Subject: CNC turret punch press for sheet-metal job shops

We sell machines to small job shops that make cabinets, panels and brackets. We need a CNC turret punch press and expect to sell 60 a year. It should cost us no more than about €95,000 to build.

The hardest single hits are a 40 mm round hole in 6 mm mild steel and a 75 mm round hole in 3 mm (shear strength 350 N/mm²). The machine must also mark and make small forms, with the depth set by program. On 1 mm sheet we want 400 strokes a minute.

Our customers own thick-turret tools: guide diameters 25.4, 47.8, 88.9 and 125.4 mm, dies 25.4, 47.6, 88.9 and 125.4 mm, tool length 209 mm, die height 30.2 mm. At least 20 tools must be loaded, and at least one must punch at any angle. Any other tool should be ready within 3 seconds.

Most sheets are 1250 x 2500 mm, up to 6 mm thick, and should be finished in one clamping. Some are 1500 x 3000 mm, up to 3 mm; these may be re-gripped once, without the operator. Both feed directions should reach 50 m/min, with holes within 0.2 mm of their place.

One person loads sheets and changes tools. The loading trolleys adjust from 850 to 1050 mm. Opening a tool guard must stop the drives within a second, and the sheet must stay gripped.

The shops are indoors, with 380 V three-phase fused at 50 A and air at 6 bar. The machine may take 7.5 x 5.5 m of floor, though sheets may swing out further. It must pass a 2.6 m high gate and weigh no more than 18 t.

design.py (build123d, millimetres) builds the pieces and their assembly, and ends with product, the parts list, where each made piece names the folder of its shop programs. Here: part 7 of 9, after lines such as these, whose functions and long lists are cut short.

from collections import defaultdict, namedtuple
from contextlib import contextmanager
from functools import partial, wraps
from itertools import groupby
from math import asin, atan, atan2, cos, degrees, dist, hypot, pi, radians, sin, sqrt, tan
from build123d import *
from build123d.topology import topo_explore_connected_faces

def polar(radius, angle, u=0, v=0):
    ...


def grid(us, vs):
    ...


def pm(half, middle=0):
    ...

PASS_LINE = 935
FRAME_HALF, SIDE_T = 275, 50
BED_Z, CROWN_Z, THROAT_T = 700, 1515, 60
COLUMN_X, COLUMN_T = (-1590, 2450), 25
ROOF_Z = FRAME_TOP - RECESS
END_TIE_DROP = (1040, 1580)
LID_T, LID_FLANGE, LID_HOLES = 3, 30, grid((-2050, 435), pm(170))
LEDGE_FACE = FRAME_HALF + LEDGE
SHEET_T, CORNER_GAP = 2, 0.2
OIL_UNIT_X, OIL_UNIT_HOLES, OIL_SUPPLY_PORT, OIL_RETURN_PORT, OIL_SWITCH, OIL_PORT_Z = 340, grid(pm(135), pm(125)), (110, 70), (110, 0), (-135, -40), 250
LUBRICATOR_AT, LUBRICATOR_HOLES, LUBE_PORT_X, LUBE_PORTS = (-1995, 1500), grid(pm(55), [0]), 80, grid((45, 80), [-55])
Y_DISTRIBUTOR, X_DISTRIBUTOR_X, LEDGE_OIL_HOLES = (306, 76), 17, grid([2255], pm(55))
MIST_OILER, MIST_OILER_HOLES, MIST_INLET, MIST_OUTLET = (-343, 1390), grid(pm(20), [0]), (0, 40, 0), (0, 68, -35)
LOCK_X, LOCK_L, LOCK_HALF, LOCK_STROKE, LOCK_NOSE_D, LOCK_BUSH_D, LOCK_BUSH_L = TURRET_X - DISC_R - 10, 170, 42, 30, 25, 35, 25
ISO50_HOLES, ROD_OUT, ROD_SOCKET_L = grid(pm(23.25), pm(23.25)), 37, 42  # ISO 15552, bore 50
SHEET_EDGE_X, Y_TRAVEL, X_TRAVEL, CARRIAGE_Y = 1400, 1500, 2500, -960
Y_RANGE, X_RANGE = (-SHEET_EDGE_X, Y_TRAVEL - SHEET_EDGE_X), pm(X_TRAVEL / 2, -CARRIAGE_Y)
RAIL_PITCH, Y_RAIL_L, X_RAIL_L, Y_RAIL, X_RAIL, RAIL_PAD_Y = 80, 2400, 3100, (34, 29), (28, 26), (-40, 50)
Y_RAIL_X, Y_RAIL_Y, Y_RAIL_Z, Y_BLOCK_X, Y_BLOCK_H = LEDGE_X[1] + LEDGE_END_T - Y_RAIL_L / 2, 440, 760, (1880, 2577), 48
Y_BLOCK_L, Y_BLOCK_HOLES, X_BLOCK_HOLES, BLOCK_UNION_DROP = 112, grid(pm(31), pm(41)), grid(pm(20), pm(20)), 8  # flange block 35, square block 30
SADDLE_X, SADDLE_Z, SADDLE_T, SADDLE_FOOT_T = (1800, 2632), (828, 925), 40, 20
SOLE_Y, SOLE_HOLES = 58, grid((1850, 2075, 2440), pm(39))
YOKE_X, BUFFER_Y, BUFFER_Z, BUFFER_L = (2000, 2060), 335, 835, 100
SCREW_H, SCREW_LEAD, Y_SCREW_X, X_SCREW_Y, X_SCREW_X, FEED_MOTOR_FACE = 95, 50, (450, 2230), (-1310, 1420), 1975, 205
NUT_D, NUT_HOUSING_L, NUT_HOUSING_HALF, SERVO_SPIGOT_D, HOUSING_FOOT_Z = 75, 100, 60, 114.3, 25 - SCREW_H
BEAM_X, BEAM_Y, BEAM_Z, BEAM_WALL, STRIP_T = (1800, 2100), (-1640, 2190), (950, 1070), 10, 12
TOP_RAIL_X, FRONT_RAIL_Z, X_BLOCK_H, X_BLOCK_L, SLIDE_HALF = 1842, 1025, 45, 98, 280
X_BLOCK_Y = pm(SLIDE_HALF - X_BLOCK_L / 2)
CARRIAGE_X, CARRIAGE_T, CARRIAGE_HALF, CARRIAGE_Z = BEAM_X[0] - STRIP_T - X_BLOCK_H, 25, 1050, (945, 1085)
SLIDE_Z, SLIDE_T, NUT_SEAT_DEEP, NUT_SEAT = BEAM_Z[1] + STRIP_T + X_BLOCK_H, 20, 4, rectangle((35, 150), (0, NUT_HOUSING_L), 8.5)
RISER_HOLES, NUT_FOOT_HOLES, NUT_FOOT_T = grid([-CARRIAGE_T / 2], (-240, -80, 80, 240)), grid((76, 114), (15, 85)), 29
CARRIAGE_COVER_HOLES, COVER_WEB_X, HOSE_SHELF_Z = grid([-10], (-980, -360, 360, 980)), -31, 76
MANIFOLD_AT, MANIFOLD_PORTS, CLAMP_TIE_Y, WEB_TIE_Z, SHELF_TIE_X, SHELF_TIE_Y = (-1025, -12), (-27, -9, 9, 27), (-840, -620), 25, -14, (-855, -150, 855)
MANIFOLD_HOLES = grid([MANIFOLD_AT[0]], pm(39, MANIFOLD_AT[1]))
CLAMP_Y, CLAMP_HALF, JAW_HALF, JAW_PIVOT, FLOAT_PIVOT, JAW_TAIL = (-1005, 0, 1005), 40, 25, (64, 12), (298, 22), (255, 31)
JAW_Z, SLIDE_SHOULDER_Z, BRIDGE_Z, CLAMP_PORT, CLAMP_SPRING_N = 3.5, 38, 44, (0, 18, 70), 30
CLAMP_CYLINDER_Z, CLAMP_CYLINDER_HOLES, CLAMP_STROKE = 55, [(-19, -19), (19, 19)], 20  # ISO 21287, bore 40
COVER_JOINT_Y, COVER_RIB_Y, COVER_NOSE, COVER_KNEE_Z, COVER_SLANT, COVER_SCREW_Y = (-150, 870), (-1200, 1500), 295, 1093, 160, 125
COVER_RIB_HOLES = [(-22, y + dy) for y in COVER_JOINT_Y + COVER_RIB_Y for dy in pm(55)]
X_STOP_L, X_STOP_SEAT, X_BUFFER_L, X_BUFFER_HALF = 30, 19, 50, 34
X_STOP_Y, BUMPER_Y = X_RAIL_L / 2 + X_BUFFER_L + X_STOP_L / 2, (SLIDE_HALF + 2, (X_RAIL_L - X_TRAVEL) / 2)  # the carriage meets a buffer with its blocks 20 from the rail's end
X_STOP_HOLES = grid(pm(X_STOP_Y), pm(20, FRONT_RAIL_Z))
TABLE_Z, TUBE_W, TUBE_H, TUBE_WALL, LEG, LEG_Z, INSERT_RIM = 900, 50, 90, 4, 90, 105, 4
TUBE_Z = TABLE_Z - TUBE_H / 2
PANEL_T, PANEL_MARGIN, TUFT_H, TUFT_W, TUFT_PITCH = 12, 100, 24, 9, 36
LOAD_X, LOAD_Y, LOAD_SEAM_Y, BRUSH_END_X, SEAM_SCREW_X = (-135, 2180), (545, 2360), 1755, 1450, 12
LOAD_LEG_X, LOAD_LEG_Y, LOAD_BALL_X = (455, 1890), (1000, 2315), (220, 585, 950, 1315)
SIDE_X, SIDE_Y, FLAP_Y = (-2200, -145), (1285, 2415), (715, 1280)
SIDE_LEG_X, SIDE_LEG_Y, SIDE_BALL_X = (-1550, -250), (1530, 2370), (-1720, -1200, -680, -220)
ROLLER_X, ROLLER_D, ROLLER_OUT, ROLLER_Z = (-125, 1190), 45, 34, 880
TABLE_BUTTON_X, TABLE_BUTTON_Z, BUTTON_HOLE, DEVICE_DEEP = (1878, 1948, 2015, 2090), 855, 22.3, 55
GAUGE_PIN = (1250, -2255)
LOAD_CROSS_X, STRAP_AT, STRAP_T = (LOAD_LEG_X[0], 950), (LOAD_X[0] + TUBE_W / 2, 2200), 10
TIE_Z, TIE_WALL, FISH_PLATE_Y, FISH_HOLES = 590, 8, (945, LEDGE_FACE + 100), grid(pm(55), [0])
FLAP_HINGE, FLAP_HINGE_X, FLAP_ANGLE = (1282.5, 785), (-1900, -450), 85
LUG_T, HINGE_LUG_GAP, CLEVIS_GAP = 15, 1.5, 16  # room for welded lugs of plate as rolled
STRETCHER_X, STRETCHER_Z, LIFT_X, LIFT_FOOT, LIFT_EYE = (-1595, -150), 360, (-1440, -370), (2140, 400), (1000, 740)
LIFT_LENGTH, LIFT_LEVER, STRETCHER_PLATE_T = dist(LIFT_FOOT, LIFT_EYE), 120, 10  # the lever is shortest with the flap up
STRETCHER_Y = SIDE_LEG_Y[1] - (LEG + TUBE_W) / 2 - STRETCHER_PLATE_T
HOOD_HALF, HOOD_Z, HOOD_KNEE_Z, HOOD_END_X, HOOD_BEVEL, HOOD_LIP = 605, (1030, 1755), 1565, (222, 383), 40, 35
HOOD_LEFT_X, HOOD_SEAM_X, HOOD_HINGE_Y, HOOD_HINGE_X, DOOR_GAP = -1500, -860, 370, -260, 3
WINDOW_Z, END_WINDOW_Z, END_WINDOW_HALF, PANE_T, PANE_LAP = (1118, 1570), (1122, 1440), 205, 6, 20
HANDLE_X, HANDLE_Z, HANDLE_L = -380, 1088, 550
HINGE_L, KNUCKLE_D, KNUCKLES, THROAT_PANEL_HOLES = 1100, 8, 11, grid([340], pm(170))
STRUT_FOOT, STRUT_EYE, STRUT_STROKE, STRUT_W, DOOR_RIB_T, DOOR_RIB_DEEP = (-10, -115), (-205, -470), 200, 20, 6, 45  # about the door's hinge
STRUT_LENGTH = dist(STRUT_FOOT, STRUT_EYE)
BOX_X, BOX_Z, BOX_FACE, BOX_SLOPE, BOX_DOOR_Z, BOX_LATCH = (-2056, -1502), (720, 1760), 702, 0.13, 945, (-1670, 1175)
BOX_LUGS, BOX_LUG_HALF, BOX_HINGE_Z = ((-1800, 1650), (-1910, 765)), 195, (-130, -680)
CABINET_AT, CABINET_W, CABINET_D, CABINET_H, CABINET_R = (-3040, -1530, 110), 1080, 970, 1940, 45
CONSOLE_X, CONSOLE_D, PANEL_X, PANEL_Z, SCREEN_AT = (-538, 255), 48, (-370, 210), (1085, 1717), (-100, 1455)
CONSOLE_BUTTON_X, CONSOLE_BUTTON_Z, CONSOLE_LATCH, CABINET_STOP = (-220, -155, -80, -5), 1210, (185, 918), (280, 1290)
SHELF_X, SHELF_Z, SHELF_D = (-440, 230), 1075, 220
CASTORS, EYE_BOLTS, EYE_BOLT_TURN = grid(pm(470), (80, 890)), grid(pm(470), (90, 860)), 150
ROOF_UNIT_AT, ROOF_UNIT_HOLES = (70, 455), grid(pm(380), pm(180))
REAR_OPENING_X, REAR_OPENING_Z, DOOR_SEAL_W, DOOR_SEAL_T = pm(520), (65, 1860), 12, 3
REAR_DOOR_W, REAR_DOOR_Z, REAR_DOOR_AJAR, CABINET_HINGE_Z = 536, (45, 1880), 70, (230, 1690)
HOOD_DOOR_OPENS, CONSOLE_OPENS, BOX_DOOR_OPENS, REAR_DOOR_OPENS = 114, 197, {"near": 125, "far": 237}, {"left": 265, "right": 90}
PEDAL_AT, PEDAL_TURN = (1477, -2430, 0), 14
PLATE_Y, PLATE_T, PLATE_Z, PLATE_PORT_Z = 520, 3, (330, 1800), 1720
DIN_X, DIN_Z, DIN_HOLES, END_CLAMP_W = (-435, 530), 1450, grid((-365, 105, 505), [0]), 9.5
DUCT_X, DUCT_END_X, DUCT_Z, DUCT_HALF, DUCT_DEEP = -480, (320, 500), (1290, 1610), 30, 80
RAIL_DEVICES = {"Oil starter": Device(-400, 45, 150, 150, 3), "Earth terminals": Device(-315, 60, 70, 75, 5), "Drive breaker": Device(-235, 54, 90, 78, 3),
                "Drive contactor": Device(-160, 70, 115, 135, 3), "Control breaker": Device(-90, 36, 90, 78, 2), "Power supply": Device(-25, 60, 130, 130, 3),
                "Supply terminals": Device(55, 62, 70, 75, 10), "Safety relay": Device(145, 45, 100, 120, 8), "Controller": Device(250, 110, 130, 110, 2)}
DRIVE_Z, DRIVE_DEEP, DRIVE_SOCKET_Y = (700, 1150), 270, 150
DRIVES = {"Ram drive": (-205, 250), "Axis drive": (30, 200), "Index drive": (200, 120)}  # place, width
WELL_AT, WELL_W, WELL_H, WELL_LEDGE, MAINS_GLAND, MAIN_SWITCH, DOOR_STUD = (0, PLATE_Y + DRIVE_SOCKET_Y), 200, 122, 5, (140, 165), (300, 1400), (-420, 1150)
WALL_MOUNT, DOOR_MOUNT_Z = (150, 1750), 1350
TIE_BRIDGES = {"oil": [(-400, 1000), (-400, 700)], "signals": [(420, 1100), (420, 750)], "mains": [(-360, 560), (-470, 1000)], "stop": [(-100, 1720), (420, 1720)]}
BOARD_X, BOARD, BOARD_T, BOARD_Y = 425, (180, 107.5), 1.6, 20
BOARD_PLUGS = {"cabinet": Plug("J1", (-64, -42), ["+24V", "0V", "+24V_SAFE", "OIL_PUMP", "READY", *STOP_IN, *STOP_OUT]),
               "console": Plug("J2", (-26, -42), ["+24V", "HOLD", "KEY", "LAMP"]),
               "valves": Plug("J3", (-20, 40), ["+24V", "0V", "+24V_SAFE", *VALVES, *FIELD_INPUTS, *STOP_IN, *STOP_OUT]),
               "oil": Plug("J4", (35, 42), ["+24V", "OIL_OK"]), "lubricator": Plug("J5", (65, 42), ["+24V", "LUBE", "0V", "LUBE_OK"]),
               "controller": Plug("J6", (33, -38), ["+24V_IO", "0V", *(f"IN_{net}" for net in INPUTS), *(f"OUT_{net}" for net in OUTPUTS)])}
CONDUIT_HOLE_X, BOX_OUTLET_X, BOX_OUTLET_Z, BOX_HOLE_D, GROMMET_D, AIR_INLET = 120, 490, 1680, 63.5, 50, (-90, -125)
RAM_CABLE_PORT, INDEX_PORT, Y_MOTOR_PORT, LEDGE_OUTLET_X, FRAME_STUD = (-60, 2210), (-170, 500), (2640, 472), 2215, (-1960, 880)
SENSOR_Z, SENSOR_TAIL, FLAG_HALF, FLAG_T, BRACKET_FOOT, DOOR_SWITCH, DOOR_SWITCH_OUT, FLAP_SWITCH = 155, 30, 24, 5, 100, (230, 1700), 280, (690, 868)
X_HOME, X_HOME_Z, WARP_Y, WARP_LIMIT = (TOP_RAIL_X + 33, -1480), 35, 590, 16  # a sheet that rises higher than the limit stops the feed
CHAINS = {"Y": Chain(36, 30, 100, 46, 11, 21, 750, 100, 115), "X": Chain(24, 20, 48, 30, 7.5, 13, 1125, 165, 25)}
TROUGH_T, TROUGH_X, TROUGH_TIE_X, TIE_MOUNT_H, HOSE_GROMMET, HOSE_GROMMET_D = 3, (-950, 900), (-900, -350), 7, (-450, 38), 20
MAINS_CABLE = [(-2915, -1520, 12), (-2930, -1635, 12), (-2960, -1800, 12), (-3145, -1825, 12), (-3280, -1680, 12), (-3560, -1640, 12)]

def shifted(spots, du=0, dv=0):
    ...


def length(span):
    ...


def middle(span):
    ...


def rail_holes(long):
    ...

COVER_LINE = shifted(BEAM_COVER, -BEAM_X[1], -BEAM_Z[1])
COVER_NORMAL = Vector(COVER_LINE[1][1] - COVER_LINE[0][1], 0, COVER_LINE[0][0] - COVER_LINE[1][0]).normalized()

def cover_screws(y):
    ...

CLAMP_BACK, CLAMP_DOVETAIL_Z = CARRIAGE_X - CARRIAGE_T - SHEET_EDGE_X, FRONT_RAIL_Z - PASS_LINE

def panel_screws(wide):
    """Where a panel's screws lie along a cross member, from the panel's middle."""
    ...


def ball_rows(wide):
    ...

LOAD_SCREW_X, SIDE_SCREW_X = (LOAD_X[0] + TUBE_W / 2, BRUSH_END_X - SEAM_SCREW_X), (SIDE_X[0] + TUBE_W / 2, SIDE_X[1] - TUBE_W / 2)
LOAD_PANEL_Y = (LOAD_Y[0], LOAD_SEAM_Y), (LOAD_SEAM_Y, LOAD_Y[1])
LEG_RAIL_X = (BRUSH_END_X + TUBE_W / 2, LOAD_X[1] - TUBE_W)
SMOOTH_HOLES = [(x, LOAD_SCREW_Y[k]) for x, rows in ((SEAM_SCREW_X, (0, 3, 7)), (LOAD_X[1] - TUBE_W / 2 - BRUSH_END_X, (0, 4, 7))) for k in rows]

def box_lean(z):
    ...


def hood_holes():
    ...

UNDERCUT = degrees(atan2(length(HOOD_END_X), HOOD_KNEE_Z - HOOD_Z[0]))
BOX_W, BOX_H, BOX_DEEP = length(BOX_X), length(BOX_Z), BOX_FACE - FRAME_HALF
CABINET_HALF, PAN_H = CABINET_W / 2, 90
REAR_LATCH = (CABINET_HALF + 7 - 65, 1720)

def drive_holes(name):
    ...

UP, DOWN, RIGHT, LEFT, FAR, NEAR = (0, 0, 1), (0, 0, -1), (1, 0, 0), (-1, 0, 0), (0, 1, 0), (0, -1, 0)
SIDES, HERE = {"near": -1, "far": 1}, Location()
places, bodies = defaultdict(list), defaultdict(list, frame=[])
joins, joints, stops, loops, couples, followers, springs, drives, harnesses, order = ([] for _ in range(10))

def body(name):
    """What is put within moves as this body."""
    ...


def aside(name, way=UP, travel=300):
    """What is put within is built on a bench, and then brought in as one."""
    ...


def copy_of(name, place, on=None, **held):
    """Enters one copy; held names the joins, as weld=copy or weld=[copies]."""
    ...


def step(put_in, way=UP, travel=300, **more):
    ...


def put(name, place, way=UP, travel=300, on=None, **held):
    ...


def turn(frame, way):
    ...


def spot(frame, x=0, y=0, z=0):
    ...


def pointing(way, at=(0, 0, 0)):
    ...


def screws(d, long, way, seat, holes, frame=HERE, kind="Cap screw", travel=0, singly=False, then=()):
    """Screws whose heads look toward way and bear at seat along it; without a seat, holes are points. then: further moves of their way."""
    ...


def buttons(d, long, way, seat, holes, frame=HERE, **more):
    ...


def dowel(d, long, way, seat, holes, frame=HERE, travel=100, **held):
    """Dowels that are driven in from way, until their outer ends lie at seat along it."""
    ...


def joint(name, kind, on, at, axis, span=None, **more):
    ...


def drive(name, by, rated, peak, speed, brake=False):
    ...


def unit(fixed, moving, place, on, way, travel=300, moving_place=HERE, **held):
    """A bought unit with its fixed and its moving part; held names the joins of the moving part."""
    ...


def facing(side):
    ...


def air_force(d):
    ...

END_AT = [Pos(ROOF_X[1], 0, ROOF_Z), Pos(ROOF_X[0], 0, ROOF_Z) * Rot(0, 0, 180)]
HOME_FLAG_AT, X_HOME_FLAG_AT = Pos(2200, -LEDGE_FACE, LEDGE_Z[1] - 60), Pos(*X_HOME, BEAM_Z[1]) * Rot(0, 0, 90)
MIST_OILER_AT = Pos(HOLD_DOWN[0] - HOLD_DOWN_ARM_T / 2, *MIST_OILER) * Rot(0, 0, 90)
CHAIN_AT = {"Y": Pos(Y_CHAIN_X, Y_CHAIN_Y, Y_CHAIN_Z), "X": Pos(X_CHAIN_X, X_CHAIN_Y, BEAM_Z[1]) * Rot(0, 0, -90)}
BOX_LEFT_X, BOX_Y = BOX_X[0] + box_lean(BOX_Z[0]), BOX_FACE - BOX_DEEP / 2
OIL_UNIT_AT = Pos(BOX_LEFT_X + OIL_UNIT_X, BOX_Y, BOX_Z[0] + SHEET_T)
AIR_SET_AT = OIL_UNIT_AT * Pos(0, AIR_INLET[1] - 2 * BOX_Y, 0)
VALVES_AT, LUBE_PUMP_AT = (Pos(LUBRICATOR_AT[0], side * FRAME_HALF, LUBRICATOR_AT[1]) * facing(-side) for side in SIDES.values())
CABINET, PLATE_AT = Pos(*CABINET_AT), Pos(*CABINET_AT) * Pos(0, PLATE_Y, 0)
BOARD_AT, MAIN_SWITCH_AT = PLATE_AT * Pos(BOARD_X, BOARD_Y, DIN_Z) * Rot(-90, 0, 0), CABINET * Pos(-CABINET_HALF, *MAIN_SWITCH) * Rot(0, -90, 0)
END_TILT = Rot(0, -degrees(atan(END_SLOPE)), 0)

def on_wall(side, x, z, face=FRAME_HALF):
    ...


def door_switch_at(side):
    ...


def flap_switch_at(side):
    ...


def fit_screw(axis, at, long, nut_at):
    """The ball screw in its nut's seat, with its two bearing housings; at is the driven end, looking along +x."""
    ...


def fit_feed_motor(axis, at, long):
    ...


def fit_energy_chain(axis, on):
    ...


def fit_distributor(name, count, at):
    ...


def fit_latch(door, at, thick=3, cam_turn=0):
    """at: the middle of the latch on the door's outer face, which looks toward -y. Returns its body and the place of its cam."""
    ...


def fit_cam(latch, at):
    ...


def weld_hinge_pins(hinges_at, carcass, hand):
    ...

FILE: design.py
@contextmanager
def hung_door(name, piece_name, place, hinges_at, axis, span, out, swing=0):
    """A door is fitted out on the bench and lowered onto its pins; swing is how far it stands open."""
    back = turn(hinges_at[0] * Rot(0, 0, swing), LEFT)
    with aside(name, [turn(hinges_at[0], (0, 0, 40)), tuple(60 * c for c in out)]), body(name):
        door = put(piece_name, place)
        step([copy_of("Hinge socket half", at * Rot(0, 0, swing), weld=door) for at in hinges_at], back, 30)
        yield door
    joint(name, "hinge", "frame", spot(hinges_at[0]), turn(hinges_at[0], axis), span, after={f"{name} latch": 90}, lifts_off=True, holds_by="hand")


def fit_gland(name, at):
    put(name, at, DOWN, 50)
    put(f"{name} nut", at * Pos(0, 0, SHEET_T), UP, 80)


def fit_box(word, side):
    out, corner, door = (0, side, 0), Pos(BOX_X[0], 0, BOX_Z[1]), f"{word} box door"
    face = corner * Pos(0, side * (BOX_FACE + 1.5), 0)
    hinges_at = [face * Rot(0, degrees(atan(BOX_SLOPE)), 0) * Pos(-7, 0, z) for z in BOX_HINGE_Z]
    with aside(f"{word} box", out, 500):
        shell = put("Box shell", corner * Pos(0, side * (BOX_FACE - BOX_DEEP / 2), 0))
        floor = put("Box floor", corner * Pos(box_lean(BOX_Z[0]), side * (BOX_FACE - BOX_DEEP / 2), -BOX_H), out, 500, weld=shell)
        step([copy_of("Box lug", Pos(middle(BOX_X) + box_lean(z), side * (FRAME_HALF + 2.5), z), weld=[shell, floor]) for _, z in BOX_LUGS], (0, -side, 0))
        put("Box jamb", corner * Pos(0, side * (BOX_FACE - 1.5), 0), out, weld=floor)
        put("Box apron", face, out, weld=[shell, floor])
        weld_hinge_pins(hinges_at, shell, -side)
        if side > 0:
            put("Oil unit", OIL_UNIT_AT, [(0, 0, 2), (-60, 0, 0), (0, 0, 310), (0, -500, 0)])
            buttons(8, 12, DOWN, -SHEET_T, OIL_UNIT_HOLES, OIL_UNIT_AT)
            put("Box cable bush", Pos(BOX_LEFT_X + CONDUIT_HOLE_X, BOX_Y, BOX_Z[0]), DOWN, 50, snap=floor)
        else:
            put("Air set", AIR_SET_AT, [(0, 0, 350), (0, 500, 0)])
            buttons(8, 12, DOWN, -SHEET_T, grid(pm(135), [0]), AIR_SET_AT)
            fit_gland("Conduit gland", Pos(BOX_LEFT_X + CONDUIT_HOLE_X, -BOX_Y, BOX_Z[0]))
            for at in (Pos(BOX_LEFT_X + BOX_OUTLET_X, -BOX_Y, BOX_Z[0]), pointing((-1, 0, BOX_SLOPE), box_outlet(side))):
                put("Box grommet", at, turn(at, DOWN), 50, snap=floor)
    for (x, z), over_apron in zip(BOX_LUGS, ([], [(60, 0, 460), (0, side * 500, 0)])):
        screws(8, 20, out, side * (FRAME_HALF + 5), grid(pm(BOX_LUG_HALF, x), [z]), travel=22, then=over_apron)
    with hung_door(door, "Box door", face, hinges_at, (0, 0, side), (0, BOX_DOOR_OPENS[word]), out):
        fit_cam(*fit_latch(door, Pos(BOX_LATCH[0], side * (BOX_FACE + 3), BOX_LATCH[1]) * facing(side), 3, 90 + 90 * side))


def fit_hood(word, side, knee):
    """Hood and door are hinged together on the bench, and screwed to the frame through their windows."""
    out, at, door = (0, side, 0), Pos(0, side * HOOD_HALF, HOOD_Z[1]), f"{word} hood door"
    pane_at, hinge_at = at * Pos(HOOD_SEAM_X, side * PANE_T / 2, 0), on_wall(side, HOOD_HINGE_X, HOOD_Z[1] + KNUCKLE_D / 2, HOOD_HINGE_Y)
    tube, rod = f"{word} gas spring", f"{word} gas spring rod"
    strut_at = hinge_at * Pos(0, *STRUT_FOOT) * Rot(degrees(atan2(STRUT_EYE[1] - STRUT_FOOT[1], STRUT_EYE[0] - STRUT_FOOT[0])), 0, 0)
    with aside(f"{word} hood", out, 500):
        hood_copy = put(f"{word.title()} hood", at)
        put(f"{word.title()} hood cheek", knee, RIGHT, weld=hood_copy)
        put("Hood gusset", hinge_at, DOWN, weld=hood_copy)
        with aside(door, out), body(door):
            door_copy = put(f"{word.title()} hood door", at)
            put("Door rib", hinge_at, (0, -side, 0), weld=door_copy)
            put("Door handle", Pos(HANDLE_X, side * HOOD_HALF, HANDLE_Z) * facing(side), out)
            buttons(6, 12, (0, -side, 0), side * (HOOD_HALF - SHEET_T), grid(pm(HANDLE_L / 2 - 40, HANDLE_X), [HANDLE_Z]))
        step([copy_of("Hood hinge leaf", hinge_at, weld=hood_copy), copy_of("Door hinge leaf", hinge_at * Rot(0, 0, 180), door, weld=door_copy)], UP, 100)
        with body(tube):
            strut = unit("Gas spring tube", "Gas spring rod", strut_at, rod, turn(hinge_at, RIGHT), 60, Pos(0, STRUT_LENGTH, 0))
        for on, eye in (("frame", STRUT_FOOT), (door, STRUT_EYE)):
            put("Shoulder screw", hinge_at * Pos(0, *eye), turn(hinge_at, RIGHT), 60, on=on)
    buttons(6, 12, out, side * (FRAME_HALF + SHEET_T), hood_holes(), travel=200, then=[(-100, 0, -300), (0, side * 400, 0)])
    put("Door switch", door_switch_at(side) * Pos(0, 0, DOOR_SWITCH_OUT), [(0, 0, -100), (-100, 0, -200), (0, side * 400, 0)])
    put("Hood pane", pane_at, out, glue=hood_copy)
    put("Door pane", pane_at, out, on=door, glue=door_copy)
    joint(door, "hinge", "frame", spot(hinge_at), (side, 0, 0), (0, HOOD_DOOR_OPENS), holds_by=strut)
    joint(tube, "hinge", "frame", spot(strut_at, STRUT_W / 2), RIGHT)
    joint(rod, "slide", tube, spot(strut_at, STRUT_W / 2), turn(strut_at, FAR), (0, STRUT_STROKE))
    loops.append({"between": [rod, door], "at": spot(strut_at, STRUT_W / 2, STRUT_LENGTH), "axis": RIGHT})


def fit_guards():
    knee = Pos(HOOD_END_X[1], 0, HOOD_KNEE_Z)
    with aside("throat panel", RIGHT):
        put("End pane", knee * Rot(0, UNDERCUT, 0) * Pos(-SHEET_T, 0, 0), RIGHT, glue=put("Throat panel", knee))
    buttons(6, 12, DOWN, CROWN_Z - SHEET_T, THROAT_PANEL_HOLES)
    for name, at in (("Valve terminal", VALVES_AT), ("Lubricator", LUBE_PUMP_AT)):
        put(name, at, turn(at, FAR))
        buttons(6, 12, FAR, 4, LUBRICATOR_HOLES, at)
    put("Mist oiler", MIST_OILER_AT, LEFT, 100)
    buttons(5, 10, FAR, 4, MIST_OILER_HOLES, MIST_OILER_AT, travel=100)
    put("Earthing bolt", on_wall(-1, *FRAME_STUD) * Rot(90, 0, 0), NEAR)
    put("Home sensor", HOME_FLAG_AT * Pos(0, 0, SENSOR_Z), NEAR, 50)
    put("Cable bush", pointing(LEFT, (COLUMN_X[0], *RAM_CABLE_PORT)), LEFT, 100, snap="Turret column plate-1")
    for word, side in SIDES.items():
        put("Flap switch", flap_switch_at(side) * Pos(0, 0, SENSOR_Z), (0, -side, 0), 50)
        fit_box(word, side)
        fit_hood(word, side, knee)


def fit_clamp(k, at):
    float_name, jaw_name, rod_name = f"clamp {k}", f"jaw {k}", f"clamp rod {k}"
    cylinder_at = at * Pos(JAW_TAIL[0], 0, CLAMP_CYLINDER_Z)
    with aside(float_name, NEAR, 2200):
        with body(float_name):
            lower = put("Clamp body", at)
            put("Clamp jaw", at, [(0, 0, 1), (-50, 0, 0), (0, 0, 100)], on=jaw_name)
            dowel(8, 80, NEAR, -CLAMP_HALF, [JAW_PIVOT], at, press=lower)
            cylinder = unit("Clamp cylinder", "Clamp rod", cylinder_at, rod_name, UP)
            screws(5, 60, UP, 50, CLAMP_CYLINDER_HOLES, cylinder_at)
            dowel(6, 45, NEAR, -22.5, [JAW_TAIL], at, on=rod_name, press=cylinder[1])
        put("Clamp slide", at)
        dowel(8, 80, NEAR, -CLAMP_HALF, [FLOAT_PIVOT], at, on=float_name, press=lower)
    screws(8, 20, LEFT, CLAMP_BACK - 37, [(0, 122)], at)
    joint(float_name, "hinge", "x axis", spot(at, FLOAT_PIVOT[0], 0, FLOAT_PIVOT[1]), FAR, (0, 1.5), holds_by="load")
    joint(rod_name, "slide", float_name, spot(cylinder_at), DOWN, (0, CLAMP_STROKE), after={float_name: 0})
    joint(jaw_name, "hinge", float_name, spot(at, JAW_PIVOT[0], 0, JAW_PIVOT[1]), FAR)
    stops.append({"joint": float_name, "at": 0, "between": [lower, "Carriage-1"]})
    loops.append({"between": [jaw_name, rod_name], "type": "slot", "at": spot(at, JAW_TAIL[0], 0, JAW_TAIL[1]), "axis": FAR, "along": RIGHT})
    pull = air_force(40) - air_force(16) - CLAMP_SPRING_N
    drive(rod_name, cylinder, pull, pull, 200)


def fit_beam():
    lengthwise = Rot(0, 0, 90)
    rails_at = [Pos(TOP_RAIL_X, 0, BEAM_Z[1] + STRIP_T) * lengthwise, Pos(BEAM_X[0] - STRIP_T, 0, FRONT_RAIL_Z) * Rot(0, -90, 0) * lengthwise]
    screw_at = Pos(X_SCREW_X, X_SCREW_Y[1], BEAM_Z[1] + STRIP_T + SCREW_H) * lengthwise
    with aside("beam", [(0, 0, 20), (-250, 0, 0), (0, -3000, 0)]), body("y axis"):
        tube = put("Beam tube", Pos(BEAM_X[0], 0, BEAM_Z[0]))
        for (word, side), y in zip(SIDES.items(), BEAM_Y):
            put("Beam end", Pos(BEAM_X[0], y - 3 * side, BEAM_Z[0]), (0, side, 0), weld=tube)
            root = Pos(BEAM_X[1], 0, BEAM_Z[0])
            base = put("Wing base", root * Pos(0, 0, 10) * Rot(90 + 90 * side, 0, 0), RIGHT, weld=tube)
            put(f"{word.title()} wing", root, weld=[base, tube])
        for at in rails_at:
            put("Rail strip", at, turn(at, UP), weld=tube)
        put("Housing pad", screw_at * Pos(0, 0, -SCREW_H - STRIP_T), weld=tube)
        put("Support pad", screw_at * Pos(-length(X_SCREW_Y), 0, -SCREW_H - STRIP_T), weld=tube)
        put("X home flag", X_HOME_FLAG_AT, weld=tube)
        put("Home sensor", X_HOME_FLAG_AT * Pos(0, 0, X_HOME_Z), RIGHT, 50)
        for at in rails_at:
            put("X rail", at, turn(at, UP))
            screws(8, 25, UP, 15, grid(rail_holes(X_RAIL_L), [0]), at)
            for y, end in zip(reversed(X_BLOCK_Y), (1, -1)):
                put("X block", at * Pos(CARRIAGE_Y + y, 0, 0) * facing(end), NEAR, 1200, on="x axis")
        for word, side in SIDES.items():
            with aside(f"{word} x stop", LEFT):
                stop = put("X stop", Pos(BEAM_X[0], side * X_STOP_Y, FRONT_RAIL_Z))
                put("X buffer", Pos(BEAM_X[0], side * (X_RAIL_L + X_BUFFER_L) / 2, FRONT_RAIL_Z), (0, -side, 0), glue=stop)
        screws(8, 30, LEFT, BEAM_X[0] - X_STOP_SEAT, X_STOP_HOLES, travel=52)
    with body("y axis"):
        for x, inward in SOLE_HOLES[::2]:
            screws(10, 40, DOWN, SADDLE_Z[1], grid([x], pm(Y_RAIL_Y + inward)), travel=41, then=[(SADDLE_X[1] - x if x > YOKE_X[1] else -200, 0, 0), (0, 0, 300)])
        for side in SIDES.values():
            screws(10, 40, DOWN, SADDLE_Z[1], [(x, side * (Y_RAIL_Y + y)) for x, y in SOLE_HOLES[1::2]], travel=41, then=[(0, side * 300, 0)])
        fit_energy_chain("Y", "frame")
    back = Pos(CARRIAGE_X, CARRIAGE_Y, 0)
    with body("x axis"):
        put("Carriage", back * Pos(0, 0, FRONT_RAIL_Z), LEFT)
        screws(8, 25, LEFT, -15, [hole for y in X_BLOCK_Y for hole in shifted(X_BLOCK_HOLES, y, FRONT_RAIL_Z)], back, travel=60)
        with aside("x slide"):
            slide_at = place_of(put("X slide plate", back * Pos(0, 0, SLIDE_Z)))
            fit_distributor("X oil distributor", 4, slide_at * Plane((X_DISTRIBUTOR_X, 0, 0), NEAR, LEFT).location)
        screws(8, 30, UP, SLIDE_Z + SLIDE_T, [hole for y in X_BLOCK_Y for hole in shifted(X_BLOCK_HOLES, TOP_RAIL_X - CARRIAGE_X, y)], back)
        screws(10, 35, UP, SLIDE_Z + 10, RISER_HOLES, back)
        with aside("x screw", UP, 200):
            nut_seat = Pos(X_SCREW_X, CARRIAGE_Y, screw_at.position.Z)
            put("X nut housing", nut_seat)
            fit_screw("X", screw_at, length(X_SCREW_Y), nut_seat * Pos(0, NUT_HOUSING_L, 0) * lengthwise)
        screws(12, 45, UP, SLIDE_Z + SLIDE_T - NUT_SEAT_DEEP + NUT_FOOT_T, NUT_FOOT_HOLES, back)
        for k, y in reversed(list(enumerate(CLAMP_Y, 1))):
            fit_clamp(k, Pos(SHEET_EDGE_X, CARRIAGE_Y + y, PASS_LINE))
        put("Carriage cover", back * Pos(0, 0, CARRIAGE_Z[1]), LEFT, 100)
        buttons(6, 12, UP, CARRIAGE_Z[1] + 1.5, CARRIAGE_COVER_HOLES, back, singly=True)
        put("Hose grommet", back * pointing(RIGHT, (COVER_WEB_X, HOSE_GROMMET[0], CARRIAGE_Z[1] + HOSE_GROMMET[1])), LEFT, 100, snap="Carriage cover-1")
        put("Air manifold", back * Pos(0, MANIFOLD_AT[0], FRONT_RAIL_Z + MANIFOLD_AT[1]), RIGHT)
        screws(5, 25, RIGHT, 11, shifted(MANIFOLD_HOLES, 0, FRONT_RAIL_Z), back)
    with body("y axis"):
        fit_feed_motor("X", screw_at, length(X_SCREW_Y))
        fit_energy_chain("X", "y axis")
    joint("x axis", "slide", "y axis", (CARRIAGE_X, CARRIAGE_Y, FRONT_RAIL_Z), FAR, X_RANGE)
    stops.extend({"joint": "x axis", "at": end, "between": ["Carriage-1", f"X buffer-{k}"]} for k, end in enumerate(X_RANGE, 1))

def fit_covers():
    """They close over the harnesses."""
    for harness in harnesses:
        harness.setdefault("after", "@cabinet")
    edge = Pos(BEAM_X[1], 0, BEAM_Z[1])
    with body("y axis"):
        rib_y = (*COVER_JOINT_Y, *COVER_RIB_Y)
        step([copy_of("Cover rib", edge * Pos(0, y, 0)) for y in rib_y], UP, 200)
        buttons(6, 12, UP, 4, COVER_RIB_HOLES, edge, travel=20)
        for k, (word, side) in enumerate(SIDES.items()):
            with aside(f"{word} beam cover", UP, 220):
                put(f"{word.title()} cover end", edge * Pos(0, BEAM_Y[k], 0), (0, side, 0), 400, weld=put(f"{word.title()} beam cover", edge))
            buttons(6, 8, UP, COVER_LINE[1][1], grid((-250, -90), [COVER_RIB_Y[k]]), edge)
        put("Middle beam cover", edge, UP, 220)
        seams = [y for joint_y in COVER_JOINT_Y for y in pm(COVER_SCREW_Y, joint_y)]
        buttons(6, 8, tuple(COVER_NORMAL), None, [hole for y in seams for hole in cover_screws(y)], edge)
    put("Top lid", Pos(0, 0, ROOF_Z))
    buttons(8, 12, UP, ROOF_Z + LID_T, LID_HOLES)
    for end in END_AT:
        put("End cover", end * END_TILT, turn(end * END_TILT, RIGHT), 100)
        buttons(8, 12, RIGHT, 0, [(0, -drop) for drop in END_TIE_DROP], end * END_TILT)


def weld_table_frame(xs, ys, side, outer, inner, kind, cross_x):
    """A mitred frame of tubes with its cross members; gives the outer rail, the inner one and the cross members."""
    mid_y = side * middle(ys)
    front = put(outer, Pos(middle(xs), side * (ys[1] - TUBE_W / 2), TUBE_Z) * facing(side))
    ends = [put(f"{kind} end rail", Pos(x - end * TUBE_W / 2, mid_y, TUBE_Z) * Rot(0, 0, 90 * end), weld=front) for x, end in zip(xs, (-1, 1))]
    rear = put(inner, Pos(middle(xs), side * (ys[0] + TUBE_W / 2), TUBE_Z) * facing(-side), weld=ends)
    return front, rear, [put(f"{kind} cross rail", Pos(x, mid_y, TUBE_Z) * Rot(0, 0, 90), weld=[front, rear]) for x in cross_x]


def weld_leg(name, x, y, rail_copy):
    return put(name, Pos(x, y, LEG_Z) * facing(1 if name == "Valve leg" and y > 0 else -1), DOWN, weld=rail_copy)


def fit_feet(legs):
    step([copy_of("Tied leg foot" if leg.startswith("Tied") else "Levelling foot", place_of(leg) * Pos(0, 0, -LEG_Z), press=leg) for leg in legs], DOWN, 100)


def fit_device(name, at, thick):
    put(name, at, turn(at, UP), 80)
    put("Device nut", at * Pos(0, 0, -thick), turn(at, DOWN), 80)


def fit_table_panel(name, strip, xs, ys, side, cross_x, ball_x):
    at = Pos(0, side * middle(ys), TABLE_Z)
    with aside(f"{name.lower()} {len(places[name]) + 1}"):
        panel = put(name, at * Pos(xs[0], 0, 0))
        step([copy_of(strip, at * Pos(ball_x[0], y, 0), press=panel) for y in ball_rows(length(ys))], DOWN, 50)
    buttons(6, 20, UP, PANEL_T, grid(cross_x, panel_screws(length(ys))), at, travel=80)


def screw_fish_plate(tie_x, y):
    screws(8, 20, RIGHT, tie_x + TUBE_W / 2 + 10, shifted(FISH_HOLES, y, TIE_Z))


def fit_loading_table(word, side):
    near, tie_x = side < 0, [x + (LEG - TUBE_W) / 2 for x in LOAD_LEG_X]
    inner_tie, outer_tie = (Pos(x, side * middle((LEDGE_FACE + 5, LOAD_LEG_Y[0] - LEG / 2)), TIE_Z) * Rot(0, 0, 90 * side) for x in tie_x)
    put("Table tie", outer_tie, LEFT, 100)
    screw_fish_plate(tie_x[1], side * FISH_PLATE_Y[1])
    with aside(f"{word} loading table", (0, side, 0), 2000):
        front, rear, cross = weld_table_frame(LOAD_X, LOAD_Y, side, "Loading front rail" if near else "Loading long rail", "Loading long rail", "Loading", LOAD_CROSS_X)
        seam = put("Seam rail", Pos(BRUSH_END_X, side * middle(LOAD_Y), TUBE_Z) * Rot(0, 0, 90), weld=[front, rear])
        leg_rail = put("Leg rail", Pos(middle(LEG_RAIL_X), side * LOAD_LEG_Y[0], TUBE_Z), weld=[seam, f"Loading end rail-{len(places['Loading end rail'])}"])
        legs = [weld_leg(name, x, side * LOAD_LEG_Y[0], over) for name, x, over in zip(("Table leg", "Tied leg"), LOAD_LEG_X, (cross[0], leg_rail))]
        legs += [weld_leg("Table leg", x, side * LOAD_LEG_Y[1], front) for x in LOAD_LEG_X]
        put("Table tie", inner_tie, DOWN, weld=legs[0])
        if near:
            gauge_at = Pos(*GAUGE_PIN, TABLE_Z - TUBE_H - 12)
            put("Gauge plate", gauge_at, DOWN, weld=front)
            cylinder = unit("Pin cylinder", "Pin cylinder rod", gauge_at, "gauge pin", DOWN, moving_place=Pos(0, 0, ROD_OUT))
            screws(8, 25, UP, 12, ISO50_HOLES, gauge_at)
            put("Gauge pin", gauge_at * Pos(0, 0, ROD_OUT), on="gauge pin")
            joint("gauge pin", "slide", "frame", spot(gauge_at), UP, (0, LOCK_STROKE))
            drive("gauge pin", cylinder, air_force(50), air_force(50), 300)
            for name, x in zip(("Red button", "Green button", "Stop button"), TABLE_BUTTON_X):
                fit_device(name, pointing(NEAR, (x, -LOAD_Y[1], TABLE_BUTTON_Z)), TUBE_WALL)
            put("Blanking plug", pointing(NEAR, (TABLE_BUTTON_X[-1], -LOAD_Y[1], TABLE_BUTTON_Z)), NEAR, 30, snap=front)
            roller_at = Pos(ROLLER_X[0], -LOAD_Y[1] - ROLLER_OUT, ROLLER_Z)
            for x in (-5, length(ROLLER_X)):
                put("Roller bracket", roller_at * Pos(x, 0, 0), RIGHT if x > 0 else NEAR, 100)
                buttons(8, 12, NEAR, ROLLER_OUT - 5, grid((25, 45), [-15]), roller_at * Pos(x, 0, 0))
                if x < 0:
                    unit("Roller spindle", "Edge roller", roller_at, "edge roller", [(10, 0, 0), (0, -100, 0)])
            joint("edge roller", "hinge", "frame", spot(roller_at), RIGHT)
        fit_feet(legs)
        for name, ys in zip(("Inner brush panel", "Gauge brush panel" if near else "Loading brush panel"), LOAD_PANEL_Y):
            fit_table_panel(name, "Loading ball strip", LOAD_X, ys, side, LOAD_SCREW_X, LOAD_BALL_X)
        smooth_at = Pos(BRUSH_END_X, side * middle(LOAD_Y), TABLE_Z)
        put("Smooth plate", smooth_at)
        buttons(6, 8, UP, 2, SMOOTH_HOLES, smooth_at)
    screw_fish_plate(tie_x[0], side * FISH_PLATE_Y[1])
    put("Fish plate", Pos(tie_x[1] + TUBE_W / 2, side * FISH_PLATE_Y[0], TIE_Z), RIGHT, 100)
    screw_fish_plate(tie_x[1], side * FISH_PLATE_Y[0])


def fit_side_table(word, side):
    flap, hinge = f"{word} flap", Pos(0, side * FLAP_HINGE[0], FLAP_HINGE[1])
    with aside(f"{word} side table", (0, side, 0), 2000):
        front, rear, cross = weld_table_frame(SIDE_X, SIDE_Y, side, "Side long rail", "Side long rail", "Side", (SIDE_LEG_X[0], middle(SIDE_LEG_X), SIDE_LEG_X[1]))
        legs = [weld_leg("Valve leg" if k else "Table leg", x, side * SIDE_LEG_Y[1], front) for k, x in enumerate(SIDE_LEG_X)]
        legs += [weld_leg("Table leg", x, side * SIDE_LEG_Y[0], over) for x, over in zip(SIDE_LEG_X, cross[::2])]
        put("Table strap", Pos(STRAP_AT[0], side * STRAP_AT[1], TABLE_Z - TUBE_H), DOWN, weld=f"Side end rail-{len(places['Side end rail'])}")
        plate_y = side * (STRETCHER_Y + (TUBE_W + STRETCHER_PLATE_T) / 2)
        plates = step([copy_of("Stretcher plate", Pos(x, plate_y, STRETCHER_Z), weld=leg) for x, leg in zip(SIDE_LEG_X, legs)], DOWN, 400)
        stretcher = put("Stretcher", Pos(middle(STRETCHER_X), side * STRETCHER_Y, STRETCHER_Z), DOWN, 400, weld=plates)
        step([copy_of("Lift foot lug", Pos(x, side * LIFT_FOOT[0], LIFT_FOOT[1]) * facing(side), weld=stretcher) for x in LIFT_X], DOWN, 400)
        lugs = step([copy_of("Flap hinge lug", hinge * Pos(x, 0, 0) * facing(side), weld=rear) for x in FLAP_HINGE_X], DOWN)
        with aside(flap, (0, -side, 0)), body(flap):
            outer, _, cross = weld_table_frame(SIDE_X, FLAP_Y, side, "Side long rail", "Side long rail", "Flap", LIFT_X)
            step([copy_of("Flap hinge lug", hinge * Pos(x - (LUG_T + HINGE_LUG_GAP) * end, 0, 0) * facing(-side), weld=outer) for x, end in zip(FLAP_HINGE_X, (-1, 1))], DOWN)
            step([copy_of("Lift eye lug", Pos(x, side * LIFT_EYE[0], LIFT_EYE[1]), weld=over) for x, over in zip(LIFT_X, cross)], DOWN)
        for x, end, lug in zip(FLAP_HINGE_X, (-1, 1), lugs):
            put("Clevis pin", hinge * Pos(x + LUG_T / 2 * end, 0, 0) * facing(-end), (end, 0, 0), 60, snap=lug)
        joint(flap, "hinge", "frame", spot(hinge, FLAP_HINGE_X[0]), (side, 0, 0), (0, FLAP_ANGLE))
        rise = Rot(degrees(atan2(LIFT_EYE[1] - LIFT_FOOT[1], LIFT_FOOT[0] - LIFT_EYE[0])), 0, 0)
        for k, x in enumerate(LIFT_X, 1):
            barrel, rod, at = f"{word} lift {k}", f"{word} lift rod {k}", Pos(x, side * LIFT_FOOT[0], LIFT_FOOT[1]) * facing(side) * rise
            with body(barrel):
                cylinder = unit("Flap cylinder", "Flap cylinder rod", at, rod, turn(at, DOWN), 150, Pos(0, LIFT_LENGTH, 0))
            for on, fork, y in zip((barrel, rod), cylinder, (0, LIFT_LENGTH)):
                put("Clevis pin", at * Pos(16, y, 0), turn(at, RIGHT), 50, on=on, snap=fork)
            joint(barrel, "hinge", "frame", spot(at), RIGHT)
            joint(rod, "slide", barrel, spot(at), turn(at, FAR), (-400, 0))
            loops.append({"between": [rod, flap], "at": spot(at, y=LIFT_LENGTH), "axis": RIGHT})
        torque = len(LIFT_X) * air_force(80) * LIFT_LEVER / 1000
        drive(flap, cylinder, torque, torque, 25, True)  # both cylinders drive it, and its brake is their check valves
        fit_feet(legs)
        fit_table_panel("Side brush panel", "Side ball strip", SIDE_X, SIDE_Y, side, SIDE_SCREW_X, SIDE_BALL_X)
        with body(flap):
            fit_table_panel("Flap brush panel", "Side ball strip", SIDE_X, FLAP_Y, side, SIDE_SCREW_X, SIDE_BALL_X)
        valve_at = Pos(SIDE_LEG_X[1] - 10, side * SIDE_Y[1], LEG_Z + 600) * Rot(90 + 90 * side, 0, 0)
        put("Flap valve", valve_at, (0, side, 0))
        screws(5, 25, NEAR, -16, grid([10], pm(28)), valve_at)


def fit_switchgear(plate_copy):
    for name, (x, _) in DRIVES.items():
        at = PLATE_AT * Pos(x, 0, middle(DRIVE_Z))
        put(name, at, FAR, 500)
        buttons(6, 12, FAR, 3, drive_holes(name), at, travel=300)
    duct = put("Wiring duct", PLATE_AT, FAR, glue=plate_copy)
    rail_at, past_rim = PLATE_AT * Pos(0, 0, DIN_Z), [(0, 250, 0), (-40, 0, 0), (0, 400, 0)]
    rail_copy = put("DIN rail", rail_at, past_rim)
    buttons(5, 10, FAR, 1, DIN_HOLES, rail_at, travel=300)
    step([copy_of(name, rail_at * Pos(device.x, 0, 0), snap=rail_copy) for name, device in RAIL_DEVICES.items()], FAR, 200)
    with aside("interface board", FAR, 200):
        put("Interface board", BOARD_AT, FAR, 50, snap=put("Board carrier", rail_at * Pos(BOARD_X, 0, 0), snap=rail_copy))
    step([copy_of("End clamp", rail_at * Pos(x - end * (2.5 + END_CLAMP_W / 2), 0, 0), snap=rail_copy) for x, end in zip(DIN_X, (-1, 1))], past_rim)
    put("Grommet", PLATE_AT * pointing(NEAR, (DUCT_X, 0, PLATE_PORT_Z)), FAR, snap=plate_copy)
    put("Main switch", MAIN_SWITCH_AT, RIGHT)
    put("Main switch handle", MAIN_SWITCH_AT, LEFT, 50)
    fit_gland("Mains gland", CABINET * Pos(*MAINS_GLAND))
    fit_gland("Conduit gland", CABINET * Pos(*WELL_AT, WELL_H))
    put("Duct cover", PLATE_AT, FAR, 250, press=duct)  # it clips over the duct's fingers


def fit_cabinet():
    at = CABINET
    with aside("cabinet", NEAR, 2600):
        floor = put("Cabinet pan", at)
        step([copy_of("Cabinet bar", at * Pos(0, y, SHEET_T), weld=floor) for _, y in CASTORS[:2]])
        put("Gland well", at * Pos(*WELL_AT, SHEET_T), weld=floor)
        shell = put("Cabinet shell", at, weld=floor)
        plate_copy = put("Mounting plate", PLATE_AT, FAR, 500, weld=shell)
        for (_, y), way in zip(EYE_BOLTS, (NEAR, FAR)):
            put("Cabinet bar", at * Pos(0, y, CABINET_H - SHEET_T - 8), way, weld=shell)
        rim = put("Cabinet front rim", at, NEAR, weld=[shell, floor])
        rear_rim = put("Cabinet rear rim", at * Pos(0, CABINET_D - DOOR_SEAL_T - 3, 0), FAR, weld=[shell, floor])
        put("Latch keeper", at * Pos(CONSOLE_LATCH[0] + 36, 0, CONSOLE_LATCH[1] + 30), NEAR, weld=rim)
        console_hinges = [at * Pos(-CABINET_HALF - 7, -1.5, z) for z in CABINET_HINGE_Z]
        rear_axes = [at * Pos(end * (CABINET_HALF + 7), CABINET_D + 1.5, 0) * facing(end) for end in (-1, 1)]
        rear_hinges = [[axis * Pos(0, 0, z) for z in CABINET_HINGE_Z] for axis in rear_axes]
        for hinges_at, hand in zip((console_hinges, *rear_hinges), (1, -1, 1)):
            weld_hinge_pins(hinges_at, shell, hand)
        step([copy_of("Castor", at * Pos(x, y, 0)) for x, y in CASTORS], DOWN)
        step([copy_of("Eye bolt", at * Pos(x, y, CABINET_H) * Rot(0, 0, EYE_BOLT_TURN)) for x, y in EYE_BOLTS])
        put("Roof cooler", at * Pos(*ROOF_UNIT_AT, CABINET_H))
        buttons(6, 12, DOWN, CABINET_H - SHEET_T, shifted(ROOF_UNIT_HOLES, *ROOF_UNIT_AT), at, travel=200, singly=True)
        stop_at = at * Pos(CABINET_HALF, *CABINET_STOP) * Rot(0, 90, 0)
        put("Stop legend plate", stop_at, RIGHT)
        fit_device("Stop button", stop_at * Pos(0, 0, 2), SHEET_T + 2)
        put("Tie mount", at * Pos(SHEET_T - CABINET_HALF, *WALL_MOUNT) * Rot(0, 90, 90), RIGHT, weld=shell)
        put("Cabinet pane", at, NEAR, glue=rim)
        put("Rear door seal", at * Pos(0, CABINET_D, 0), FAR, glue=rear_rim)
        fit_switchgear(plate_copy)
        face = at * Pos(0, -CONSOLE_D - SHEET_T, 0)
        with hung_door("console door", "Console door", at, console_hinges, DOWN, (0, CONSOLE_OPENS), NEAR) as door:
            put("Console cap", at * Pos(0, 0, CABINET_H + 10), weld=door)
            put("Console cap", at * Pos(0, 0, -SHEET_T), DOWN, weld=door)
            put("Console panel", at * Pos(0, -CONSOLE_D, 0), NEAR, weld=door)
            shelf = put("Keyboard shelf", at * Pos(0, -CONSOLE_D, SHELF_Z), NEAR, weld=door)
            put("Earth stud", at * Pos(DOOR_STUD[0], SHEET_T - CONSOLE_D, DOOR_STUD[1]) * Rot(-90, 0, 0), FAR, weld=door)
            put("Tie mount", at * Pos(DOOR_STUD[0], SHEET_T - CONSOLE_D, DOOR_MOUNT_Z) * Rot(-90, 0, 90), FAR, weld=door)
            fit_cam(*fit_latch("console door", at * Pos(CONSOLE_LATCH[0], -CONSOLE_D, CONSOLE_LATCH[1]), SHEET_T))
            put("Console trim", at * Pos(CONSOLE_X[1], 0, 0), NEAR, glue=door)
            put("Panel computer", face * Pos(SCREEN_AT[0], 0, SCREEN_AT[1]), NEAR)
            buttons(5, 10, FAR, SHEET_T, shifted(grid(pm(173), pm(120)), *SCREEN_AT), face)
            for name, x in zip(("Green button", "Selector switch", "Red button", "Stop button"), CONSOLE_BUTTON_X):
                fit_device(name, face * pointing(NEAR, (x, 0, CONSOLE_BUTTON_Z)), SHEET_T)
        with body("console door"):
            put("Keyboard", at * Pos(SHELF_X[0] + 250, -CONSOLE_D - 125, SHELF_Z), UP, 60, rests=shelf)
            put("Mouse", at * Pos(SHELF_X[1] - 110, -CONSOLE_D - 135, SHELF_Z), UP, 60, rests=shelf)
        for (word, opens), end, swing, axis, hinges_at in zip(REAR_DOOR_OPENS.items(), (-1, 1), (0, REAR_DOOR_AJAR), rear_axes, rear_hinges):
            name, leaf = f"{word} rear door", axis * Rot(0, 0, -swing)
            with hung_door(name, "Rear door", leaf, hinges_at, (0, 0, -end), (-swing, opens - swing), turn(leaf, (0, -end, 0)), -swing) as door:
                if end < 0:
                    put("Door edge seal", leaf, NEAR, 50, glue=door)
                latch, cam_at = fit_latch(name, leaf * Pos(REAR_LATCH[0], -1.5 * end, REAR_LATCH[1]) * facing(-end), 3, 90 - 90 * end)
            put("Cranked latch cam", cam_at, turn(cam_at, FAR) if swing else [(0, -60, 0), (250, 0, 0), (0, 400, 0)], 60, on=latch)


def fit_floor_pieces():
    put("Slug tray", Pos(-60, 0, 0), FAR, 1000)
    at = Pos(*PEDAL_AT) * Rot(0, 0, PEDAL_TURN)
    pair = unit("Pedal hood", "Pedal treadle", at, "pedal", NEAR)
    joint("pedal", "hinge", "frame", spot(at, 0, 150, 45), turn(at, RIGHT), (0, 8), holds_by=pair)  # the switch's own spring lifts it


# ================================================================ harnesses
ON_BARE_BED, ON_Y_SLIDE, ON_X_SLIDE = ({"after": f"{name}-1"} for name in ("Oil distributor", "Y oil distributor", "X oil distributor"))  # oil lines go on with their distributor
STANDS_OUT = {"M40": 90, "M23": 64, "M17": 52, "M12": 40, "D-sub": 34, "RJ45": 22, "ring": 13, "pluggable": 10, "ferrule": 5}
WIRE_COLOURS = {"PE": "green-yellow", "N": "blue", "+24V": "red", "0V": "white"}
PHASES, HOSES = ["L1", "L2", "L3"], {4: "grey PA hose 4x2.5", 6: "black PU hose 6x4", 8: "black PU hose 8x6", 10: "black rubber oil hose 10x6", 25: "black rubber oil hose 25x19"}


def wire_colour(net):
    return WIRE_COLOURS.get(net.split("_")[0], "orange" if net.startswith("STO") else "black")


def after(device, nets):
    return [f"{net}_{device}" for net in nets]


def place_of(copy):
    name, _, number = copy.rpartition("-")
    return places[name][int(number) - 1]


class Harness:
    """Holds and points are given in its frame, and an end in that of the copy which it is on."""

    def __init__(self, name, frame=HERE, **more):
        self.frame, self.leaves, self.pins = frame, {}, defaultdict(list)
        self.entry = {"name": name, "ends": {}, "holds": {}, "runs": [], "wires": [], "cables": [], **more}
        harnesses.append(self.entry)

    def end(self, name, on, by, at, out, row=RIGHT, **more):
        frame = place_of(on) if on else self.frame
        at, out = spot(frame, *at), turn(frame, out)
        self.entry["ends"][name] = {**({"on": on} if on else {}), "by": by, "at": at, "along" if by == "strip" else "out": out, "row": turn(frame, row), **more}
        self.leaves[name] = (Vector(at) + Vector(out) * STANDS_OUT.get(by.split()[0], 0), Vector(out), by == "strip")
        return name

    def plug(self, name):
        ref, at, nets = BOARD_PLUGS[name]
        key = self.end(f"board {ref}", "Interface board-1", "D-sub" if len(nets) > 12 else "pluggable", (*at, 10), UP)
        self.entry["ends"][key], self.pins[key] = {"board": "Interface board-1", "ref": ref}, list(nets)
        return key

    def hold(self, at, along, **by):
        """Without by, a loose breakout."""
        name = f"h{len(self.entry['holds']) + 1}"
        at, along = spot(self.frame, *at), turn(self.frame, tuple(Vector(along).normalized()))
        self.entry["holds"][name], self.leaves[name] = {"at": at, "along": along, **by}, (Vector(at), Vector(along), True)
        return name

    def ties(self, on, spots, along, **more):
        return [self.hold(at, along, tie=on, **more) for at in spots]

    def mounts(self, on, spots, along, **more):
        return [self.hold(at, along, by="tape", on=on, **more) for at in spots]

    def free_length(self, first, points, last):
        spots, ways = [self.leaves[first][0], *map(Vector, points), self.leaves[last][0]], []
        for name, toward in ((first, spots[1]), (last, spots[-2])):
            at, way, either = self.leaves[name]
            ways.append(-way if either and way.dot(toward - at) < 0 else way)
        return round(Edge.make_spline(spots, [ways[0], -ways[1]]).length + 0.5)

    def run(self, first, *way, **more):
        via, points = [first], []
        for stop in way:
            if isinstance(stop, str):
                via += [self.free_length(via[-1], points, stop), *points, stop]
                points = []
            else:
                points.append(spot(self.frame, *stop))
        self.entry["runs"].append({"via": via, **more})
        return via[-1]

    def fan_out(self, fork, *ends, **more):
        for name in ends:
            self.run(fork, name, **more)

    def hold_on(self, copy, at, along, how="tie", **more):
        """A hold given in the frame of the copy which it is on."""
        frame = self.frame.inverse() * place_of(copy)
        return self.hold(spot(frame, *at), turn(frame, along), **({"by": how, "on": copy} if how == "tape" else {how: copy}), **more)

    def through_chain(self, axis, moving_ends, first, *way, **more):
        size, at = CHAINS[axis], CHAIN_AT[axis]
        fixed = self.run(first, *way, self.hold_on(f"{axis} energy chain-1", (-7, 0, size.high / 2), RIGHT, "by"), **more)
        bend = [spot(at, x, 0, z) for x, z in (polar(size.radius, angle, size.lower, size.high / 2 + size.radius) for angle in (-90, 0, 90))]
        self.entry["runs"] += [{"via": [fixed, round(7 + size.lower + pi * size.radius + size.upper + size.tail), *bend, end], "chain": True} for end in moving_ends]

    def pin(self, name, net, own=False):
        if own or net not in self.pins[name]:
            self.pins[name].append(net)
        return str(len(self.pins[name]) - self.pins[name][::-1].index(net))

    def wires(self, nets, mm2, amps, *ends):
        """Each net is looped from end to end. On a block of terminals each wire has its own."""
        for a, b in zip(ends, ends[1:]):
            self.entry["wires"] += [[net, *(f"{name}.{self.pin(name, net, 'terminals' in name)}" for name in (a, b)), f"{mm2} mm2 {wire_colour(net)}", 0 if net == "PE" else amps] for net in nets]

    def cable(self, kind, d, a, b, nets=(), amps=0.1, signals=()):
        cores = [[net, self.pin(a, net), self.pin(b, net), *(("grey 0.5 mm2", 0.5) if net in signals else (wire_colour(net), 0 if net == "PE" else amps))] for net in (*nets, *signals)]
        self.entry["cables"].append({"kind": kind, "d": d, "from": a, "to": b, **({"cores": cores} if cores else {})})

    def hose(self, d, a, b):
        self.cable(HOSES[d], d, a, b)


def on_plate(name, y):
    return [(x, y, z) for x, z in TIE_BRIDGES[name]]


def in_frame(frame, points):
    return [spot(frame.inverse(), *at) for at in points]


def wire_mains():
    h = Harness("Mains cable", PLATE_AT)
    *floor, wall = in_frame(PLATE_AT, MAINS_CABLE)
    hall, switch = h.end("hall", None, "open", wall, RIGHT, FAR), h.end("switch", "Main switch-1", "ferrule", (-42, 0, -50), LEFT, FAR, pitch=18)
    h.run(hall, *floor[::-1], h.hold((MAINS_GLAND[0], MAINS_GLAND[1] - PLATE_Y, -6), UP, by="Mains gland-1"), *h.ties("Mounting plate-1", on_plate("mains", -PLATE_T - 12), UP), switch)
    h.cable("5x10 rubber cable", 22, hall, switch, [*PHASES, "N", "PE"], 28)
